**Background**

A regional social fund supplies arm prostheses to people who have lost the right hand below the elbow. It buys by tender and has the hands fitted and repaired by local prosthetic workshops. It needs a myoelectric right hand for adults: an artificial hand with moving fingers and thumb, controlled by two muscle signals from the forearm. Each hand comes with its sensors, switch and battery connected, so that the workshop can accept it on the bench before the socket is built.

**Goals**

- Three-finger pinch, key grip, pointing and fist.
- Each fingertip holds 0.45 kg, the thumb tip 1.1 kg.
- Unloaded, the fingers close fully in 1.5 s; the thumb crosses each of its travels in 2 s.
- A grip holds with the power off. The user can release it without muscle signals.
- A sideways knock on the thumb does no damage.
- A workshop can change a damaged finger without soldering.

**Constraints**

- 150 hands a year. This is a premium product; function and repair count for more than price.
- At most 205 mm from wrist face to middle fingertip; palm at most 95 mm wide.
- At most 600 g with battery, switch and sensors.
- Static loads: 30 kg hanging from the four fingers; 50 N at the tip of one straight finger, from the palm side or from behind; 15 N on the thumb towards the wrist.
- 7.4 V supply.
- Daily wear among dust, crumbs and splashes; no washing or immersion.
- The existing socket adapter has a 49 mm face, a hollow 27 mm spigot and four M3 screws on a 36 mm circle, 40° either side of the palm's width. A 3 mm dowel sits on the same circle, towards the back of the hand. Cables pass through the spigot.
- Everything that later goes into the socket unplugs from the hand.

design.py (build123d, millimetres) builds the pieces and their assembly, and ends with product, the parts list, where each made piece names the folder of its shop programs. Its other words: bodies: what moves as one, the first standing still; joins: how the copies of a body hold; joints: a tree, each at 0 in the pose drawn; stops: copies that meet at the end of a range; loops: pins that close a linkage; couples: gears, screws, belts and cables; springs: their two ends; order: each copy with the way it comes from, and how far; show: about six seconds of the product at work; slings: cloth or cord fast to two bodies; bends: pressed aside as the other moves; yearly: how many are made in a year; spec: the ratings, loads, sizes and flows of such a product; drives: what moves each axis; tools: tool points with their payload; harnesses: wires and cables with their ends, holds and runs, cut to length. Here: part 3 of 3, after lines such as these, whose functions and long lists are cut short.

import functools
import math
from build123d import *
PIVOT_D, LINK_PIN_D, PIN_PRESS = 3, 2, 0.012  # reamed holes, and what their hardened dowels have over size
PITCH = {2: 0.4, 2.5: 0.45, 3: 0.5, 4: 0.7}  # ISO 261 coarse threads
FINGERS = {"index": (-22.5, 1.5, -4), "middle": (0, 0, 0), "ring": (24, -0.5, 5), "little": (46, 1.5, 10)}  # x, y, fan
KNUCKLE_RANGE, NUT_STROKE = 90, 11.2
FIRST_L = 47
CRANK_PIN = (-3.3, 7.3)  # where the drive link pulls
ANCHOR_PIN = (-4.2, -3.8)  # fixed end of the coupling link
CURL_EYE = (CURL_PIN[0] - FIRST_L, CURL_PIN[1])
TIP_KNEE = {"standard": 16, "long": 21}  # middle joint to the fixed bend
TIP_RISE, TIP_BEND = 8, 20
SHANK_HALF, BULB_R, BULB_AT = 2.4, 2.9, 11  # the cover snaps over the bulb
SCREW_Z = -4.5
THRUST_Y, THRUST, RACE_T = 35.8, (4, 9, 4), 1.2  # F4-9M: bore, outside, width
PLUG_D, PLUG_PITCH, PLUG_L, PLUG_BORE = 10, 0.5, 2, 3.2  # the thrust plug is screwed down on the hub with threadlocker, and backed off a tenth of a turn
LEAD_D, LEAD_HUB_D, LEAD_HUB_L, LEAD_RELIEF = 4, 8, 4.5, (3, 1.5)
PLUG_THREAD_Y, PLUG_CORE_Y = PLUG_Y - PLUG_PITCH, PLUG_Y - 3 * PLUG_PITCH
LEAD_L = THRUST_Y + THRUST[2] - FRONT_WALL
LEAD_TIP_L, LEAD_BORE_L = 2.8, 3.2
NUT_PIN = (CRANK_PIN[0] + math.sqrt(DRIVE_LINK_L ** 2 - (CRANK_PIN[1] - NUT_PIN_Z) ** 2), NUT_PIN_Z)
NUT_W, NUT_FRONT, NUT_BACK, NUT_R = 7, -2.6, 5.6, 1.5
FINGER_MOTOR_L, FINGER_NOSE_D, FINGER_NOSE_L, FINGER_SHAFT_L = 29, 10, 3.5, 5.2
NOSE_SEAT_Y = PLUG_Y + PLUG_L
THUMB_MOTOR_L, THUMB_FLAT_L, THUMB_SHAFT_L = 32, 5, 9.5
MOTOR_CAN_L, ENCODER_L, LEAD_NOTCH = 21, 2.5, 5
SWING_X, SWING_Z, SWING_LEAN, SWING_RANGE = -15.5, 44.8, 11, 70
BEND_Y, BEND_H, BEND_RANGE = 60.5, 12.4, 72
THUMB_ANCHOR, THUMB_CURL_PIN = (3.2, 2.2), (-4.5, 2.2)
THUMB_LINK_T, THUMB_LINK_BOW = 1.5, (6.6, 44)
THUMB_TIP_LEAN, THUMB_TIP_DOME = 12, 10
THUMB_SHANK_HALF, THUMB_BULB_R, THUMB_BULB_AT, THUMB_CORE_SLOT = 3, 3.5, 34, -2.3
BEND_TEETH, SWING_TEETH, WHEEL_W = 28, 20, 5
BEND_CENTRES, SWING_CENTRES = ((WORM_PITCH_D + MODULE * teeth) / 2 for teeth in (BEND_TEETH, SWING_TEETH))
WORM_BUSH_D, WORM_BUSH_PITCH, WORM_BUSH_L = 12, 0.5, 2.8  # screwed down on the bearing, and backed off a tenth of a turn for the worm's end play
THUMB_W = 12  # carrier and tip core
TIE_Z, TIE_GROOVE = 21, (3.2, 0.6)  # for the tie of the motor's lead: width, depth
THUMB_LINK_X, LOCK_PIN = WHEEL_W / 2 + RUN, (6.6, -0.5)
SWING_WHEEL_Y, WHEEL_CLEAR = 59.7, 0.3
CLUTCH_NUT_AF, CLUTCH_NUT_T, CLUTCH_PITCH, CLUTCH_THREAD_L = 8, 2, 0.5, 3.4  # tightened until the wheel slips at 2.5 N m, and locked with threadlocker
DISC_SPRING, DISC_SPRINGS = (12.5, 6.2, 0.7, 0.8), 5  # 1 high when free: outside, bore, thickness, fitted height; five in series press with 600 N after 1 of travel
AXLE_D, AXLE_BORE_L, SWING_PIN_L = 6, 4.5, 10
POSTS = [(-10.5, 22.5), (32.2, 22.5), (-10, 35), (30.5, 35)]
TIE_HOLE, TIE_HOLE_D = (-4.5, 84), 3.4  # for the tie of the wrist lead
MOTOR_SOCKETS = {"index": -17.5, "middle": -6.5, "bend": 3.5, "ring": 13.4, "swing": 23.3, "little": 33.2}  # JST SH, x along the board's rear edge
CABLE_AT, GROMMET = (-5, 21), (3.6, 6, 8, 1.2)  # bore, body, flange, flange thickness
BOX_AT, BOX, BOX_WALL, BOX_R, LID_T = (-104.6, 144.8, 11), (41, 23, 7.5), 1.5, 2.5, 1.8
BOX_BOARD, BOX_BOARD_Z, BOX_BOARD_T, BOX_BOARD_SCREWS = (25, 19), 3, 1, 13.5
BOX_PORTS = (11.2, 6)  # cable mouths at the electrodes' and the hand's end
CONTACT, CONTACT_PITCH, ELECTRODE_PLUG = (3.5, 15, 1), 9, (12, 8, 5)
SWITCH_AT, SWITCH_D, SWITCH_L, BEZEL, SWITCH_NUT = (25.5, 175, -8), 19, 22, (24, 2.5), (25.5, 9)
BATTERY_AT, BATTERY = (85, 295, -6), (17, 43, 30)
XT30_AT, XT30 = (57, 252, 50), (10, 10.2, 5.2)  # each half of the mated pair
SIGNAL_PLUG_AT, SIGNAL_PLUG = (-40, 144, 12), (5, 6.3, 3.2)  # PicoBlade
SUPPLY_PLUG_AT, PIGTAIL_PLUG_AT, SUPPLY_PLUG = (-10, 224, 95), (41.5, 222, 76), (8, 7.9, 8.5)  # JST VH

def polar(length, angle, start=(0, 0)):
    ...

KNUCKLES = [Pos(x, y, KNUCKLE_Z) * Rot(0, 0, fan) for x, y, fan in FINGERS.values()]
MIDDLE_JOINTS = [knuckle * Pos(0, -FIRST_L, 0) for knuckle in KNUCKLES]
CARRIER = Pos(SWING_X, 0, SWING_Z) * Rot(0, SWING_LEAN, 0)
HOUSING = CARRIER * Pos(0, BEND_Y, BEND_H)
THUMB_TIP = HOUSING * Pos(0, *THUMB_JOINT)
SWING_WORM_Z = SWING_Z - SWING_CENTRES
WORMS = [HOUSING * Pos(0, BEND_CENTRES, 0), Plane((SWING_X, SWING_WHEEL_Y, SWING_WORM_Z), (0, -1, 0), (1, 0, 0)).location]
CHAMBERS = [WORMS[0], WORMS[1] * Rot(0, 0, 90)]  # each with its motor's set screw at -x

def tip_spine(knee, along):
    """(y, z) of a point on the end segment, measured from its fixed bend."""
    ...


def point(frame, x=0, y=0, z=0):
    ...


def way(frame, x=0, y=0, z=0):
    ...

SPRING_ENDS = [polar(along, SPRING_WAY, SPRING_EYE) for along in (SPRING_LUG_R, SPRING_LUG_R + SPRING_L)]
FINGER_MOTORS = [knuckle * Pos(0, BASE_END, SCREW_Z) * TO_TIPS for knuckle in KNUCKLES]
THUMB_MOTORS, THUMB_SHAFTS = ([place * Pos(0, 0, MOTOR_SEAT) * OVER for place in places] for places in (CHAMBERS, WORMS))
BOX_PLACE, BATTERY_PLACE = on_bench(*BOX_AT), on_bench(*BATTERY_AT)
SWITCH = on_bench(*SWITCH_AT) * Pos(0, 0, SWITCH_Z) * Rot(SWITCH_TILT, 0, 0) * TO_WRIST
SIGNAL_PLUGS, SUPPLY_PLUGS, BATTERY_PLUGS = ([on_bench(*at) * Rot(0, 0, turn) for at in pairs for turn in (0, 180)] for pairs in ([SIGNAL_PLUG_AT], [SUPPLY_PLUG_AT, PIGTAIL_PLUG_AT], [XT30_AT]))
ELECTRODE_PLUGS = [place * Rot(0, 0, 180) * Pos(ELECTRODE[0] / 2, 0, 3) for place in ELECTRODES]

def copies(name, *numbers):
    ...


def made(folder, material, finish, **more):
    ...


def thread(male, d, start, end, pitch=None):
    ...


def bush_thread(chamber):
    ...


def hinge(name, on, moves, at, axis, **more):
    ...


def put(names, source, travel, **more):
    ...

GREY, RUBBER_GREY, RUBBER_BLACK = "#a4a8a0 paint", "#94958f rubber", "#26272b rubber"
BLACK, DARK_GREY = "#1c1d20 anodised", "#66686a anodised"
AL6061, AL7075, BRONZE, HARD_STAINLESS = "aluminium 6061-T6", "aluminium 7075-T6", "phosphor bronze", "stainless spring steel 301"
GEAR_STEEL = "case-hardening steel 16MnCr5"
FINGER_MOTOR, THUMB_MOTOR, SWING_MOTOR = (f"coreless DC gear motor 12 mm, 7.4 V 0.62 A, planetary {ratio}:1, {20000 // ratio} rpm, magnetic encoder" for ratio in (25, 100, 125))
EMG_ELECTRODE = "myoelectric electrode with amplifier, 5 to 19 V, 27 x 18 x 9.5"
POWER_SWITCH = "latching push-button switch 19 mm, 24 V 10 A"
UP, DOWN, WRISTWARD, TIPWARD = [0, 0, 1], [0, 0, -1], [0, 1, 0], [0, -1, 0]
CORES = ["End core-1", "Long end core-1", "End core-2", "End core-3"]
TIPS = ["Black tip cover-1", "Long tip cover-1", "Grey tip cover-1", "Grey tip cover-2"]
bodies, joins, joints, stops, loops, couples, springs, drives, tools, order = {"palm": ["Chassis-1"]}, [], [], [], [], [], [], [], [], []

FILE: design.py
for n, (name, k, core_copy, tip_copy) in enumerate(zip(FINGERS, KNUCKLES, CORES, TIPS), 1):
    base_copy, frame_copy, screw_copy, nut_copy = (f"{piece}-{n}" for piece in ("Knuckle base", "Finger frame", "Lead screw", "Drive nut"))
    motor_pair, thrust_pair = [f"Finger motor-{n}", f"Finger motor shaft-{n}"], [f"Thrust bearing seat-{n}", f"Thrust bearing runner-{n}"]
    lug_bushes, core_bushes, screw_bush = copies("Bush", 2 * n - 1, 2 * n), copies("Bush", 2 * n + 7, 2 * n + 8), f"Bush-{n + 16}"
    frame_pins = [f"Pivot pin-{n}", f"Middle pin-{n}", f"Frame pin-{n}", f"Frame pin-{n + 4}"]
    first, end, coupler, rod, slider, spindle = (f"{name} {part}" for part in ("first segment", "end segment", "coupling link", "drive link", "nut", "lead screw"))
    fold, side, back = way(k, x=-1), way(k, x=1), way(k, y=1)
    bodies |= {first: [frame_copy, f"Finger sleeve-{n}", f"Finger pad-{n}", f"Return spring-{n}", *frame_pins],
               end: [core_copy, tip_copy, f"Coupling pin-{n + 4}", *core_bushes],
               coupler: [f"Coupling link-{n}"], rod: [f"Drive link-{n}"], slider: [nut_copy, f"Drive pin-{n}"],
               spindle: [screw_copy, motor_pair[1], thrust_pair[1], f"Hub set screw-{n}"]}
    joins += [[piece, base_copy, "press"] for piece in (*lug_bushes, screw_bush, f"Coupling pin-{n}")]
    joins += [[piece, core_copy, "press"] for piece in (*core_bushes, f"Coupling pin-{n + 4}")]
    joins += [[piece, frame_copy, "press"] for piece in frame_pins]
    joins += [[f"Thrust plug-{n}", base_copy, "glue"]]  # threadlocker keeps the screw's end play
    joins += [[f"Drive pin-{n}", nut_copy, "press"], [tip_copy, core_copy, "snap"], [f"Finger pad-{n}", frame_copy, "glue"]]  # the covers are stretched over their bulbs on a film of silicone adhesive
    joints += [hinge(f"{name} knuckle", "palm", first, point(k), fold, range=[0, KNUCKLE_RANGE]),
               hinge(f"{name} middle joint", first, end, point(k, y=-FIRST_L), fold),
               hinge(f"{name} anchor", "palm", coupler, point(k, 0, *ANCHOR_PIN), fold),
               hinge(f"{name} crank", first, rod, point(k, 0, *CRANK_PIN), fold),
               {"name": f"{name} stroke", "type": "slide", "on": "palm", "moves": slider, "at": point(k, 0, NUT_PIN[0], SCREW_Z), "axis": back, "range": [0, NUT_STROKE]},
               hinge(f"{name} screw", "palm", spindle, point(k, 0, THRUST_Y, SCREW_Z), back)]
    stops += [{"joint": f"{name} knuckle", "at": angle, "between": [frame_copy, base_copy]} for angle in (0, KNUCKLE_RANGE)]
    loops += [{"between": [coupler, end], "at": point(k, 0, *CURL_EYE), "axis": fold},
              {"between": [rod, slider], "at": point(k, 0, *NUT_PIN), "axis": fold}]
    couples.append({"follows": f"{name} screw", "drive": f"{name} stroke", "ratio": -360 / PITCH[LEAD_D], "between": [screw_copy, nut_copy]})
    springs.append({"copy": f"Return spring-{n}", "from": [coupler, point(k, 0, *SPRING_ENDS[0])], "to": [first, point(k, 0, *SPRING_ENDS[1])]})
    drives.append({"joint": f"{name} knuckle", "by": motor_pair, "rated": 0.72, "peak": 1.15, "speed": 75})  # gripping with the finger straight, where the nut moves 6.5 mm a radian; it opens with half of this, against the plain thrust plug
    tools.append({"on": tip_copy, "at": point(MIDDLE_JOINTS[n - 1], 0, *tip_spine(TIP_KNEE["long" if name == "middle" else "standard"], BULB_AT + 4)), "payload_kg": 0.45})
    order += [{"group": f"{name} spindle", "steps": [{"put": [screw_copy]}, put(thrust_pair, way(k, y=-1), 35)]},
              {"group": f"{name} finger", "steps": [
                  {"put": [base_copy]}, put(lug_bushes[0], fold, 8), put(lug_bushes[1], side, 8), put(screw_bush, back, 45),
                  put(nut_copy, side, 16), put(f"@{name} spindle", back, 45), put(f"Thrust plug-{n}", back, 8), put(motor_pair, back, 12), put(f"Motor set screw-{n}", UP, 10),
                  put(f"Drive link-{n}", UP, 15), put(f"Drive pin-{n}", side, 16),
                  put(f"Coupling link-{n}", way(k, y=-1), 15), put(f"Coupling pin-{n}", side, 12),
                  put(core_copy, DOWN, 15), put(core_bushes[0], fold, 8), put(core_bushes[1], side, 8), put(f"Coupling pin-{n + 4}", side, 12),
                  put(frame_copy, UP, 25), put(frame_pins[2:], side, 16), put(f"Return spring-{n}", DOWN, 10),
                  put(f"Hub set screw-{n}", UP, 14),  # tightened now that the spring draws the hub on to its thrust bearing
                  put(f"Finger sleeve-{n}", DOWN, 25), put(frame_pins[:2], side, 22), put(f"Finger pad-{n}", UP, 10), put(tip_copy, way(k, 0, *polar(1, 180 - TIP_BEND)), 35)]}]

bend_axis, thumb_left, thumb_up = way(HOUSING, x=1), way(HOUSING, x=-1), way(HOUSING, z=1)
THUMB_MOTOR_PAIRS = {"bend": ["Thumb motor-1", "Thumb motor shaft-1"], "swing": ["Swing motor-1", "Swing motor shaft-1"]}
disc_copies = copies("Disc spring", *range(1, DISC_SPRINGS + 1))
bodies |= {"thumb carrier": ["Thumb carrier-1", "Bend wheel-1", "Swing wheel-1", "Swing axle-1", "Clutch nut-1", "Axle pin-1", "Lock pin-1", "Pivot pin-5", "Thumb link pin-1",
                             *disc_copies, *copies("Swing pin", 1, 2)],  # the swing wheel turns with the carrier until its clutch lets go
           "thumb first segment": ["Thumb housing-1", "Cuff collar-1", "Thumb motor-1", "Motor set screw-5", "Worm bush-1", "Worm bearing seat-1", "Pivot pin-6", *copies("Bush", 21, 22, 25)],
           "thumb end segment": ["Thumb core-1", "Thumb cover-1", "Thumb link pin-2", *copies("Bush", 23, 24)],
           "thumb link": ["Thumb link-1"]}
for n, (name, (_, shaft_copy)) in enumerate(THUMB_MOTOR_PAIRS.items(), 1):
    bodies[f"{name} worm"] = [f"Worm-{n}", shaft_copy, f"Worm set screw-{n}", f"Worm bearing runner-{n}"]
joints += [hinge("thumb swing", "palm", "thumb carrier", point(CARRIER, y=BEND_Y), TIPWARD, range=[0, SWING_RANGE]),
           hinge("thumb bend", "thumb carrier", "thumb first segment", point(HOUSING), bend_axis, range=[0, BEND_RANGE]),
           hinge("thumb outer joint", "thumb first segment", "thumb end segment", point(THUMB_TIP), bend_axis),
           hinge("thumb anchor", "thumb carrier", "thumb link", point(HOUSING, THUMB_LINK_X + THUMB_LINK_T / 2, *THUMB_ANCHOR), bend_axis),
           hinge("bend worm", "thumb first segment", "bend worm", point(WORMS[0]), thumb_up),
           hinge("swing worm", "palm", "swing worm", point(WORMS[1]), [1, 0, 0])]
stops += [{"joint": "thumb bend", "at": 0, "between": ["Thumb housing-1", "Thumb carrier-1"]}, {"joint": "thumb bend", "at": BEND_RANGE, "between": ["Thumb core-1", "Thumb housing-1"]},
          *[{"joint": "thumb swing", "at": angle, "between": ["Thumb carrier-1", "Thumb bracket-1"]} for angle in (0, SWING_RANGE)]]  # the swing motor stalls on either stop before its clutch slips, and this zeroes its encoder
loops.append({"between": ["thumb link", "thumb end segment"], "at": point(THUMB_TIP, THUMB_LINK_X + THUMB_LINK_T / 2, *THUMB_CURL_PIN), "axis": bend_axis})
couples += [{"follows": "bend worm", "drive": "thumb bend", "ratio": BEND_TEETH, "between": ["Worm-1", "Bend wheel-1"]},
            {"follows": "swing worm", "drive": "thumb swing", "ratio": -SWING_TEETH, "between": ["Worm-2", "Swing wheel-1"]}]  # the worms drive and lock themselves
drives += [{"joint": "thumb bend", "by": THUMB_MOTOR_PAIRS["bend"], "rated": 1.5, "peak": 2.4, "speed": 43},
           {"joint": "thumb swing", "by": THUMB_MOTOR_PAIRS["swing"], "rated": 1.12, "peak": 1.35, "speed": 48}]  # outwards, its weaker way
tools.append({"on": "Thumb cover-1", "at": point(THUMB_TIP, 0, *polar(THUMB_BULB_AT + 3, 90 - THUMB_TIP_LEAN)), "payload_kg": 1.1})
joins += [[pin, piece, "press"] for pin in ("Pivot pin-5", "Lock pin-1") for piece in ("Thumb carrier-1", "Bend wheel-1")]
joins += [[pin, "Swing axle-1", "press"] for pin in ("Axle pin-1", *copies("Swing pin", 1, 2))]
joins += [["Thumb link pin-1", "Thumb carrier-1", "press"], ["Swing axle-1", "Thumb carrier-1", "glue"]]  # retaining compound takes up the axle's play; its cross pin carries the torque
joins += [["Clutch nut-1", "Swing axle-1", "glue"]]  # threadlocker keeps the clutch's setting
joins += [[piece, "Thumb housing-1", "press"] for piece in ("Pivot pin-6", "Bush-21", "Bush-22", "Bush-25")]
joins += [[piece, "Thumb core-1", "press"] for piece in ("Thumb link pin-2", "Bush-23", "Bush-24")]
joins += [[f"Insert-{n}", "Palm shell-1" if n <= len(POSTS) else "Knuckle bar-1", "press"] for n in range(1, 7)]  # the knurled inserts are melted in
joins += [[piece, "Box case-1", "press"] for piece in copies("Insert", 7, 8, 9, 10)]
joins += [["Cuff collar-1", "Thumb housing-1", "glue"]]  # it stands on the sill, and the epoxy also seals it
joins += [["Thumb cover-1", "Thumb core-1", "snap"], ["Thumb bellows-1", "Palm shell-1", "snap"], ["Thumb bellows-1", "Cuff collar-1", "snap"]]  # all also lie on a film of silicone adhesive, which peels off for service
joins += [["Button cap-1", "Back cover-1", "press"], ["Grommet-1", "Wrist plate-1", "press"]]
joins += [[piece, "Thumb bracket-1", "press"] for piece in copies("Bush", 26, 27, 28)]


def worm_drive(n, name):
    """All goes in down the motor's bore; the worm is locked to the shaft last, lying on its thrust bearing."""
    down_the_bore = [f"Bush-{24 + n}", f"Worm-{n}", [f"Worm bearing seat-{n}", f"Worm bearing runner-{n}"], f"Worm bush-{n}", THUMB_MOTOR_PAIRS[name]]
    return [*[put(names, way(WORMS[n - 1], z=1), 65) for names in down_the_bore],
            put(f"Motor set screw-{4 + n}", way(CHAMBERS[n - 1], x=-1), 8), put(f"Worm set screw-{n}", way(WORMS[n - 1], y=-1), 22)]


order += [
    {"group": "thumb core", "steps": [{"put": ["Thumb core-1"]}, put("Bush-23", thumb_left, 8), put("Bush-24", bend_axis, 8)]},
    {"group": "thumb segment", "steps": [{"put": ["Thumb housing-1"]}, put("Bush-21", thumb_left, 8), put("Bush-22", bend_axis, 8), *worm_drive(1, "bend")]},
    {"group": "swing clutch", "steps": [{"put": ["Swing axle-1"]}, put("Axle pin-1", bend_axis, 16),
                                        *[put(copy, TIPWARD, 14) for copy in ("Swing wheel-1", *disc_copies[::-1], "Clutch nut-1")]]},  # run in and set on the bench
    {"group": "thumb digit", "steps": [
        {"put": ["Thumb carrier-1"]}, put("@swing clutch", TIPWARD, 16), put("Bend wheel-1", thumb_up, 20), put("Lock pin-1", bend_axis, 16), put("Thumb link-1", thumb_up, 15),
        put("Thumb link pin-1", bend_axis, 16), put("@thumb segment", WRISTWARD, 30), put("Pivot pin-5", bend_axis, 22), put("Cuff collar-1", thumb_up, 20),
        put("@thumb core", thumb_up, 15), put("Thumb link pin-2", bend_axis, 18), put("Pivot pin-6", bend_axis, 22)]},
    {"group": "thumb", "steps": [
        {"put": ["Thumb bracket-1"]}, put("Bush-27", TIPWARD, 8), put("Bush-28", WRISTWARD, 8), *worm_drive(2, "swing"),
        put("@thumb digit", UP, 20), put("Swing pin-1", TIPWARD, 12), put("Swing pin-2", WRISTWARD, 22)]},
    {"group": "palm shell", "steps": [{"put": ["Palm shell-1"]}, put(copies("Insert", 1, 2, 3, 4), DOWN, 8)]},
    {"group": "knuckle bar", "steps": [{"put": ["Knuckle bar-1"]}, put(copies("Insert", 5, 6), DOWN, 8)]},
    {"group": "back cover", "steps": [{"put": ["Back cover-1"]}, put("Button cap-1", UP, 30)]},
    {"put": ["Chassis-1"]},
    *[put(f"@{name} finger", UP, 25) for name in FINGERS], put(copies("Base screw", *range(1, 9)), DOWN, 10),
    put("@knuckle bar", UP, 30), put(copies("Bar screw", 1, 2), DOWN, 12),
    put("Wrist plate-1", WRISTWARD, 10), put(copies("Wrist screw", 1, 2, 3), WRISTWARD, 14), put("Grommet-1", WRISTWARD, 10),
    {"group": "main board", "steps": [{"put": ["Main board-1"]}]},  # the wrist lead is soldered to it on the bench
    put("@main board", DOWN, 15), put(copies("Board screw", 1, 2), DOWN, 10),
    put("@thumb", [-1, 0, 0], 65), put(copies("Wrist screw", 4, 5), WRISTWARD, 14),
    put("@palm shell", UP, 30, path=[[0, 0, 30], way(HOUSING, z=100)]), put("@back cover", DOWN, 30), put(copies("Cover screw", 1, 2, 3, 4), DOWN, 20),
    put("Wrist collar-1", WRISTWARD, 10), put("Wrist ring-1", WRISTWARD, 10), put(copies("Ring screw", 1, 2, 3, 4), WRISTWARD, 12),
    put("Thumb bellows-1", thumb_up, 110), put("Thumb cover-1", thumb_up, 45),
    put("Box case-1", UP, 10), put(copies("Insert", 7, 8, 9, 10), UP, 8), put("Distribution board-1", UP, 10), put("Box lid-1", UP, 10), put(copies("Lid screw", 1, 2, 3, 4), UP, 10),
    *[put([f"Electrode-{n}", f"Electrode plug-{n}", *copies("Electrode contact", 3 * n - 2, 3 * n - 1, 3 * n)], UP, 15) for n in (1, 2)],
    put(["Power switch-1", "Power switch bezel-1"], UP, 30), put("Battery-1", UP, 40),
    *[put(f"{name} plug-{n}", way(place, x=1), 8) for name, pair in (("Signal", SIGNAL_PLUGS), ("Supply", SUPPLY_PLUGS), ("Battery", BATTERY_PLUGS)) for n, place in enumerate(pair, 1)]]

def motor_nets(name):
    return [f"{name.upper()}_M1", f"{name.upper()}_M2", "+3V3", "GND", f"{name.upper()}_A", f"{name.upper()}_B"]


SIGNAL_NETS = ["VEMG", "GND", "OPEN", "CLOSE"]
MOTOR_WIRES = [("red", 0.62), ("black", 0.62), ("blue", 0.01), ("green", 0.01), ("yellow", 0.001), ("white", 0.001)]
SIGNAL_COLOURS, SUPPLY_AMPS = ["red", "black", "yellow", "white"], 5.2


def on_board(board, ref, **more):
    return {"board": f"{board} board-1", "ref": ref, **more}


def plugged(name, n, places, size, kind, mates, **more):
    """The wires' end in one half of an inline pair."""
    place, side = places[n - 1], 1 if n % 2 else -1
    return {"on": f"{name} plug-{n + side}", "drawn": f"{name} plug-{n}", "by": kind, "at": point(place, size[0], 0, size[2] / 2), "out": way(place, x=1), "row": way(place, y=side), "mates": mates, **more}


def motor_lead(name, motor, place, length, run, holds=None):
    notch = {"on": motor, "by": "lead", "at": point(place, 0, -LEAD_NOTCH, ENCODER_L / 2 - length), "out": way(place, y=-1), "row": way(place, x=1), "pitch": 0.9}
    socket = on_board("Main", f"J{list(MOTOR_SOCKETS).index(name) + 1}", keyed="a numbered sleeve on each lead")
    return {"name": f"{name.title()} motor lead", "after": "Wrist screw-5", "ends": {"motor": notch, "board": socket}, "holds": holds or {}, "runs": [{"via": ["motor", *run, "board"], "cover": "braid"}],
            "wires": [[net, f"board.{pin}", f"motor.{pin}", f"AWG30 silicone {colour}", amps] for pin, (net, (colour, amps)) in enumerate(zip(motor_nets(name), MOTOR_WIRES), 1)]}


def box_mouth(end, y=0):
    """A dab of silicone relieves a lead where it leaves the box."""
    return {"mouth": {"by": "glue", "on": "Box case-1", "at": point(BOX_PLACE, end * (BOX[0] - BOX_WALL) / 2, y, BOX_BOARD_Z + BOX_BOARD_T + 1.4), "along": way(BOX_PLACE, x=1)}}


def signal_wires(a, b):
    return [[net, f"{a}.{pin}", f"{b}.{pin}", f"AWG30 silicone {colour}", 0.01] for pin, (net, colour) in enumerate(zip(SIGNAL_NETS, SIGNAL_COLOURS), 1)]


def supply_wire(net, a, b, colour=None):
    return [net, a, b, "AWG22 silicone " + (colour or ("black" if net == "GND" else "red")), SUPPLY_AMPS]


# Rails: BAT, 7.4 V 6 A, from the protected battery through the XT30 pair and its pigtail to the power switch, which cuts all drives. VBAT goes on through the wrist
# lead to J7; behind the 6 A fuse it is VM, for the bridges. +3V3, 0.12 A, comes from converter U5 for controller, radio and encoders; VEMG, 7.4 V 0.1 A, from F2.
# The bridges limit the motors to 1 A (the swing's to 0.75 A), each with its encoder on its own six-wire lead: index J1 and middle J2 on bridge U2, thumb bend J3 and ring J4
# on U3, thumb swing J5 and little J6 on U4. Electrodes: ribbons to the distribution board, box lead and wrist lead to J8. SW1, in the back, releases the grip.
harnesses = [motor_lead(name, f"Finger motor-{n}", place, FINGER_MOTOR_L, [23]) for n, (name, place) in enumerate(zip(FINGERS, FINGER_MOTORS), 1)]
harnesses += [
    motor_lead("swing", "Swing motor-1", THUMB_MOTORS[1], THUMB_MOTOR_L, [60, [26, 80, 28], [25, 83, 14], [24.5, 76, 5.5]]),
    motor_lead("bend", "Thumb motor-1", THUMB_MOTORS[0], THUMB_MOTOR_L, [26.4, "thumb", 83.5, point(HOUSING, 10.5, 17, 3), [-2, 73, 43], [2, 82, 32], [2, 76, 26], "palm", 68, [18, 70, 31], [19, 80, 28], [18, 83, 18], [16, 83, 7], [9, 76, 5.5]],
               {"thumb": {"tie": "Thumb housing-1", "at": point(HOUSING, 4.5, 24, TIE_Z), "along": thumb_up},
                "palm": {"tie": "Swing motor-1", "at": [9.5, SWING_WHEEL_Y + 7.3, SWING_WORM_Z], "along": [1, 0, 0]}}),
    {"name": "Wrist lead", "after": "Board screw-2",
     "ends": {"supply": on_board("Main", "J7", out=UP, after="Main board-1"), "signal": on_board("Main", "J8", out=UP, after="Main board-1"),
              "switch": plugged("Supply", 2, SUPPLY_PLUGS, SUPPLY_PLUG, "JST VH 2", "Switch lead.hand", fitted_in_place=True),
              "box": plugged("Signal", 1, SIGNAL_PLUGS, SIGNAL_PLUG, "PicoBlade 4", "Box lead.hand", fitted_in_place=True)},
     "holds": {"inner": {"at": [-9.2, 62, 21], "along": WRISTWARD}, "relief": {"tie": "Chassis-1", "at": [-8.6, TIE_HOLE[1], 18.9], "along": WRISTWARD},
               "grommet": {"by": "Grommet-1", "at": [CABLE_AT[0], 96, CABLE_AT[1]], "along": WRISTWARD}, "outer": {"at": [7, 124, 18], "along": [0.1, 1, -0.4]}},
     "runs": [["supply", 31, [-9.6, 46, 20], "inner"], ["signal", 20, "inner"], ["inner", 22.5, "relief", 13.2, "grommet", 32, "outer"], ["outer", 97, [2, 160, 3], "switch"], ["outer", 60, [-4, 146, 5], "box"]],
     "wires": [supply_wire("VBAT", "supply.1", "switch.1"), supply_wire("GND", "supply.2", "switch.2"), *signal_wires("signal", "box")]},
    {"name": "Box lead", "after": "Distribution board-1",
     "ends": {"hand": plugged("Signal", 2, SIGNAL_PLUGS, SIGNAL_PLUG, "PicoBlade 4", "Wrist lead.box"), "board": on_board("Distribution", "J3")},
     "holds": box_mouth(1),
     "runs": [{"via": ["hand", 69, [-62, 139, 2], [-74, 136, 2], [-76, 143, 4], [-71, 152, 6], [-75, 162, 7], [-79, 152, 6], "mouth"], "dressed": True}, ["mouth", 5.7, "board"]], "wires": signal_wires("hand", "board")},
    {"name": "Switch lead",
     "ends": {"hand": plugged("Supply", 1, SUPPLY_PLUGS, SUPPLY_PLUG, "JST VH 2", "Wrist lead.switch"), "battery": plugged("Supply", 4, SUPPLY_PLUGS, SUPPLY_PLUG, "JST VH 2", "Battery pigtail.switch"),
              "switch": {"on": "Power switch-1", "by": "solder", "at": point(SWITCH, z=SWITCH_L), "out": way(SWITCH, z=1), "row": way(SWITCH, x=1), "pitch": 6}},
     "holds": {"fork": {"at": [33, 220, 15], "along": [0, 1, -0.7]}},
     "runs": [["switch", 30, "fork"], ["fork", 74, [20, 247, 6], [-4, 248, 4], "hand"], ["fork", 30, [33, 208, 12], [37, 207, 6], "battery"]],
     "wires": [supply_wire("BAT", "battery.1", "switch.1"), supply_wire("VBAT", "switch.2", "hand.1", "white"), supply_wire("GND", "battery.2", "hand.2", "blue")]},
    {"name": "Battery pigtail",
     "ends": {"switch": plugged("Supply", 3, SUPPLY_PLUGS, SUPPLY_PLUG, "JST VH 2", "Switch lead.battery"), "battery": plugged("Battery", 2, BATTERY_PLUGS, XT30, "XT30", "Battery lead.plug")},
     "runs": [{"via": ["battery", 16.5, "switch"], "cover": "shrink"}], "wires": [supply_wire("BAT", "battery.1", "switch.1"), supply_wire("GND", "battery.2", "switch.2")]},
    {"name": "Battery lead",
     "ends": {"plug": plugged("Battery", 1, BATTERY_PLUGS, XT30, "XT30", "Battery pigtail.battery"),
              "cells": {"on": "Battery-1", "by": "lead", "at": point(BATTERY_PLACE, 0, -BATTERY[1] / 2, 7.5), "out": way(BATTERY_PLACE, y=-1), "row": way(BATTERY_PLACE, x=-1), "pitch": 2.5}},
     "runs": [["cells", 27, "plug"]], "wires": [supply_wire("BAT", "cells.1", "plug.1"), supply_wire("GND", "cells.2", "plug.2")]}]
RIBBON_RUNS = [[102, [-130, 137.5, 4], [-148, 141, 3], [-170, 149, 3], [-188, 167, 3], [-196, 184, 5]],
               [255, [-130, 143, 5], [-147, 145, 4], [-168, 152, 4], [-185, 169, 2], [-198, 189, 1.3], [-206, 206, 1.3], [-205, 250, 2], [-199, 272, 2], [-184, 282, 2], [-160, 280, 2], [-146, 264, 3]]]
for n, (signal, place, side, run) in enumerate(zip(SIGNAL_NETS[2:], ELECTRODE_PLUGS, (1, -1), RIBBON_RUNS), 1):
    mouth = point(place, ELECTRODE_PLUG[0] / 2, side * ELECTRODE_PLUG[1] / 2, ELECTRODE_PLUG[2] / 2)
    harnesses.append({"name": f"{signal.title()} electrode lead", "after": "Distribution board-1",
                      "ends": {"board": on_board("Distribution", f"J{n}", keyed="either electrode works in either socket"),
                               "skin": {"on": f"Electrode plug-{n}", "by": "lead", "at": mouth, "out": way(place, y=side), "row": way(place, x=-side), "pitch": 1}},
                      "holds": box_mouth(-1, -side * BOX_PORTS[0] / 4), "runs": [{"via": ["board", 5.9, "mouth", *run, "skin"], "cover": "bonded"}],  # a flat three-core cable
                      "wires": [[net, f"board.{pin}", f"skin.{pin}", "AWG30 silicone white", 0.01] for pin, net in enumerate(("VEMG", "GND", signal + "_RAW"), 1)]})


def fingers_at(*angles):
    return {f"{name} knuckle": angle for name, angle in zip(FINGERS, angles)}


product = {
    "name": "Bionic prosthetic hand",
    "yearly": 150,
    "pieces": {
        "Chassis": made("chassis", AL7075, BLACK),
        "Palm shell": made("palm_shell", "PA12", GREY),
        "Back cover": made("back_cover", "PA12", GREY),
        "Knuckle bar": made("knuckle_bar", "PA12", "black paint"),
        "Thumb bellows": made("thumb_bellows", "silicone", RUBBER_GREY),
        "Button cap": made("button_cap", "silicone", RUBBER_GREY),
        "Main board": made("main_board", "FR4", "green"),
        "Wrist plate": made("wrist_plate", AL6061, BLACK),
        "Wrist ring": made("wrist_ring", AL7075, "polished aluminium"),
        "Wrist collar": made("wrist_collar", AL6061, BLACK),
        "Knuckle base": made("knuckle_base", AL7075, BLACK, threads=[thread(False, PLUG_D, (0, PLUG_THREAD_Y, SCREW_Z), (0, NOSE_SEAT_Y, SCREW_Z), PLUG_PITCH)]),
        "Finger frame": made("finger_frame", AL7075, "polished aluminium"),
        "Finger sleeve": made("finger_sleeve", "PA12", GREY),
        "Finger pad": made("finger_pad", "rubber NBR", RUBBER_GREY),
        "End core": made("end_core", AL7075, "polished aluminium"),
        "Long end core": made("long_end_core", AL7075, "polished aluminium"),
        "Black tip cover": made("tip_cover", "silicone", RUBBER_BLACK),
        "Grey tip cover": made("tip_cover", "silicone", RUBBER_GREY),
        "Long tip cover": made("long_tip_cover", "silicone", RUBBER_BLACK),
        "Coupling link": made("coupling_link", HARD_STAINLESS, "stainless steel"),
        "Drive link": made("drive_link", HARD_STAINLESS, "blackened steel"),
        "Drive nut": made("drive_nut", BRONZE, "bronze", threads=[thread(False, LEAD_D, (0, NUT_FRONT, SCREW_Z), (0, NUT_BACK, SCREW_Z))]),
        "Lead screw": made("lead_screw", "stainless steel 303", "stainless steel", threads=[thread(True, LEAD_D, (0, 0, THRUST[2] + 0.2 + LEAD_RELIEF[1]), (0, 0, LEAD_L - LEAD_TIP_L))]),
        "Thrust plug": made("thrust_plug", BRONZE, "bronze", threads=[thread(True, PLUG_D, (0, 0, 0), (0, 0, PLUG_L), PLUG_PITCH)]),
        "Return spring": made("return_spring", "stainless steel 304", "stainless steel"),
        "Bush": made("bush", BRONZE, "bronze"),
        "Thumb bracket": made("thumb_bracket", AL7075, BLACK, threads=[bush_thread(WORMS[1])]),
        "Thumb carrier": made("thumb_carrier", AL7075, BLACK),
        "Thumb housing": made("thumb_housing", AL7075, DARK_GREY, threads=[bush_thread(Pos(0, BEND_CENTRES, 0))]),
        "Cuff collar": made("cuff_collar", "PA12", "dark grey plastic"),
        "Thumb link": made("thumb_link", HARD_STAINLESS, "stainless steel"),
        "Thumb core": made("thumb_core", AL7075, DARK_GREY),
        "Thumb cover": made("thumb_cover", "silicone", RUBBER_GREY),
        "Worm": made("worm", GEAR_STEEL, "blackened steel"),
        "Worm bush": made("worm_bush", BRONZE, "bronze", threads=[thread(True, WORM_BUSH_D, (0, 0, 0), (0, 0, WORM_BUSH_L), WORM_BUSH_PITCH)]),
        "Bend wheel": made("bend_wheel", BRONZE, "bronze"),
        "Swing wheel": made("swing_wheel", BRONZE, "bronze"),
        "Swing axle": made("swing_axle", "stainless steel 303", "stainless steel", threads=[thread(True, AXLE_D, (0, 0, 0), (0, 0, CLUTCH_THREAD_L), CLUTCH_PITCH)]),
        "Box case": made("box_case", "PA12", "black paint"),
        "Box lid": made("box_lid", "PA12", "black paint"),
        "Distribution board": made("distribution_board", "FR4", "green"),
        "Electrode": {"bought": EMG_ELECTRODE, "finish": "#2b2c30 plastic", "grams": 3.6},
        "Electrode contact": {"bought": EMG_ELECTRODE, "finish": "chrome", "grams": 0.3},
        "Electrode plug": {"bought": EMG_ELECTRODE, "finish": "#8e908c plastic", "grams": 0.3},
        "Power switch": {"bought": POWER_SWITCH, "finish": "black plastic", "grams": 9},
        "Power switch bezel": {"bought": POWER_SWITCH, "finish": "stainless steel", "grams": 6},
        "Battery": {"bought": "lithium-polymer battery 2S 7.4 V 800 mAh 8 A, with protection board and thermistor", "finish": "black plastic", "grams": 40},
        "Battery plug": {"bought": "XT30 plug and socket, 15 A", "finish": "#e3c21b plastic", "grams": 1},
        "Supply plug": {"bought": "JST VH plug and socket, 2-way, 10 A", "finish": "white plastic", "grams": 0.6},
        "Signal plug": {"bought": "PicoBlade plug and socket, 4-way", "finish": "white plastic", "grams": 0.2},
        **{f"{name} motor{part}": {"bought": kind, "finish": "steel", "grams": grams}
           for name, kind in (("Finger", FINGER_MOTOR), ("Thumb", THUMB_MOTOR), ("Swing", SWING_MOTOR)) for part, grams in (("", 17), (" shaft", 0.5))},
        **{f"Thrust bearing {part}": {"bought": "thrust ball bearing F4-9M, 4 x 9 x 4", "finish": "steel", "grams": 0.5} for part in ("seat", "runner")},
        **{f"Worm bearing {part}": {"bought": "thrust ball bearing F5-10M, 5 x 10 x 4", "finish": "steel", "grams": 0.6} for part in ("seat", "runner")},
        "Disc spring": {"bought": "disc spring DIN 2093 A 12.5, 12.5 x 6.2 x 0.7", "finish": "steel", "material": "spring steel", "grams": 0.5},
        "Clutch nut": {"bought": "thin hexagon nut, fine thread 6 x 0.5, 8 across flats, 2 thick", "finish": "zinc steel", "grams": 0.4,
                       "threads": [thread(False, AXLE_D, (0, 0, 0), (0, 0, CLUTCH_NUT_T), CLUTCH_PITCH)]},
        "Grommet": {"bought": "rubber cable grommet, 6 mm hole", "finish": "black rubber", "material": "rubber", "grams": 0.2},
        "Motor set screw": {"bought": "ISO4026 M2.5x3"},
        "Hub set screw": {"bought": "ISO4026 M2x3"},
        "Worm set screw": {"bought": "ISO4026 M2x2.5"},
        **{f"{name} pin": {"bought": f"oversize dowel pin, hardened, hard-chromed and ground, {d + PIN_PRESS:g} x {length}", "finish": "chrome", "material": "stainless steel 420"}
           for name, d, length in (("Pivot", PIVOT_D, 16), ("Middle", PIVOT_D, 14), ("Coupling", LINK_PIN_D, 7), ("Drive", LINK_PIN_D, NUT_W), ("Frame", LINK_PIN_D, 10),
                                   ("Thumb link", LINK_PIN_D, 12), ("Axle", LINK_PIN_D, THUMB_W), ("Lock", PIVOT_D, THUMB_W), ("Swing", PIVOT_D, SWING_PIN_L))},
        "Base screw": {"bought": "ISO10642 M2.5x6"},
        "Ring screw": {"bought": "ISO10642 M2.5x8"},
        "Wrist screw": {"bought": "ISO10642 M3x8"},
        "Bar screw": {"bought": "ISO10642 M2x8"},
        "Lid screw": {"bought": "ISO10642 M2x6", "finish": "stainless steel"},
        "Cover screw": {"bought": "ISO4762 M2x14"},
        "Board screw": {"bought": "ISO4762 M2x4"},
        "Insert": {"bought": "INSERT M2x4"},
    },
    "bodies": bodies,
    "joins": joins,
    "joints": joints,
    "stops": stops,
    "loops": loops,
    "couples": couples,
    "springs": springs,
    "slings": [["Thumb bellows-1", "palm", "thumb first segment"]],
    "bends": [["Thumb bellows-1", piece] for piece in ("Thumb link-1", "Thumb carrier-1")],  # these two push its soft pleats ahead of them
    "drives": drives,
    "tools": tools,
    "order": order,
    "harnesses": harnesses,
    "show": [{"move": {**fingers_at(20, 20, 85, 85), "thumb bend": 66, "thumb swing": 8}, "seconds": 1.6},
             {"move": fingers_at(41.6, 43.7, 85, 85), "seconds": 0.6},  # tripod pinch
             {"move": {**fingers_at(0, 0, 0, 0), "thumb bend": 20, "thumb swing": SWING_RANGE}, "seconds": 1.4},
             {"move": {**fingers_at(65, 80, 90, 90), "thumb bend": 68.9, "thumb swing": 65}, "seconds": 1.4},  # key grip
             {"move": {**fingers_at(0, 90, 90, 90), "thumb bend": 30}, "seconds": 1},  # pointing
             {"move": {**fingers_at(0, 0, 0, 0), "thumb bend": 0, "thumb swing": 0}, "seconds": 1.4}],
    "spec": {"grams": 600,
             "volts": 7.4,
             "loads": [*[{"on": "Long end core-1", "newtons": 50, "way": push, "at": point(MIDDLE_JOINTS[1], 0, *tip_spine(TIP_KNEE["long"], BULB_AT))} for push in (DOWN, UP)],
                       {"on": "Thumb core-1", "newtons": 15, "way": WRISTWARD},
                       *[{"on": frame_copy, "newtons": 75, "way": TIPWARD} for frame_copy in copies("Finger frame", 1, 2, 3, 4)]]},  # 5 kg on one straight finger from either side, 30 kg hanging from all four
}
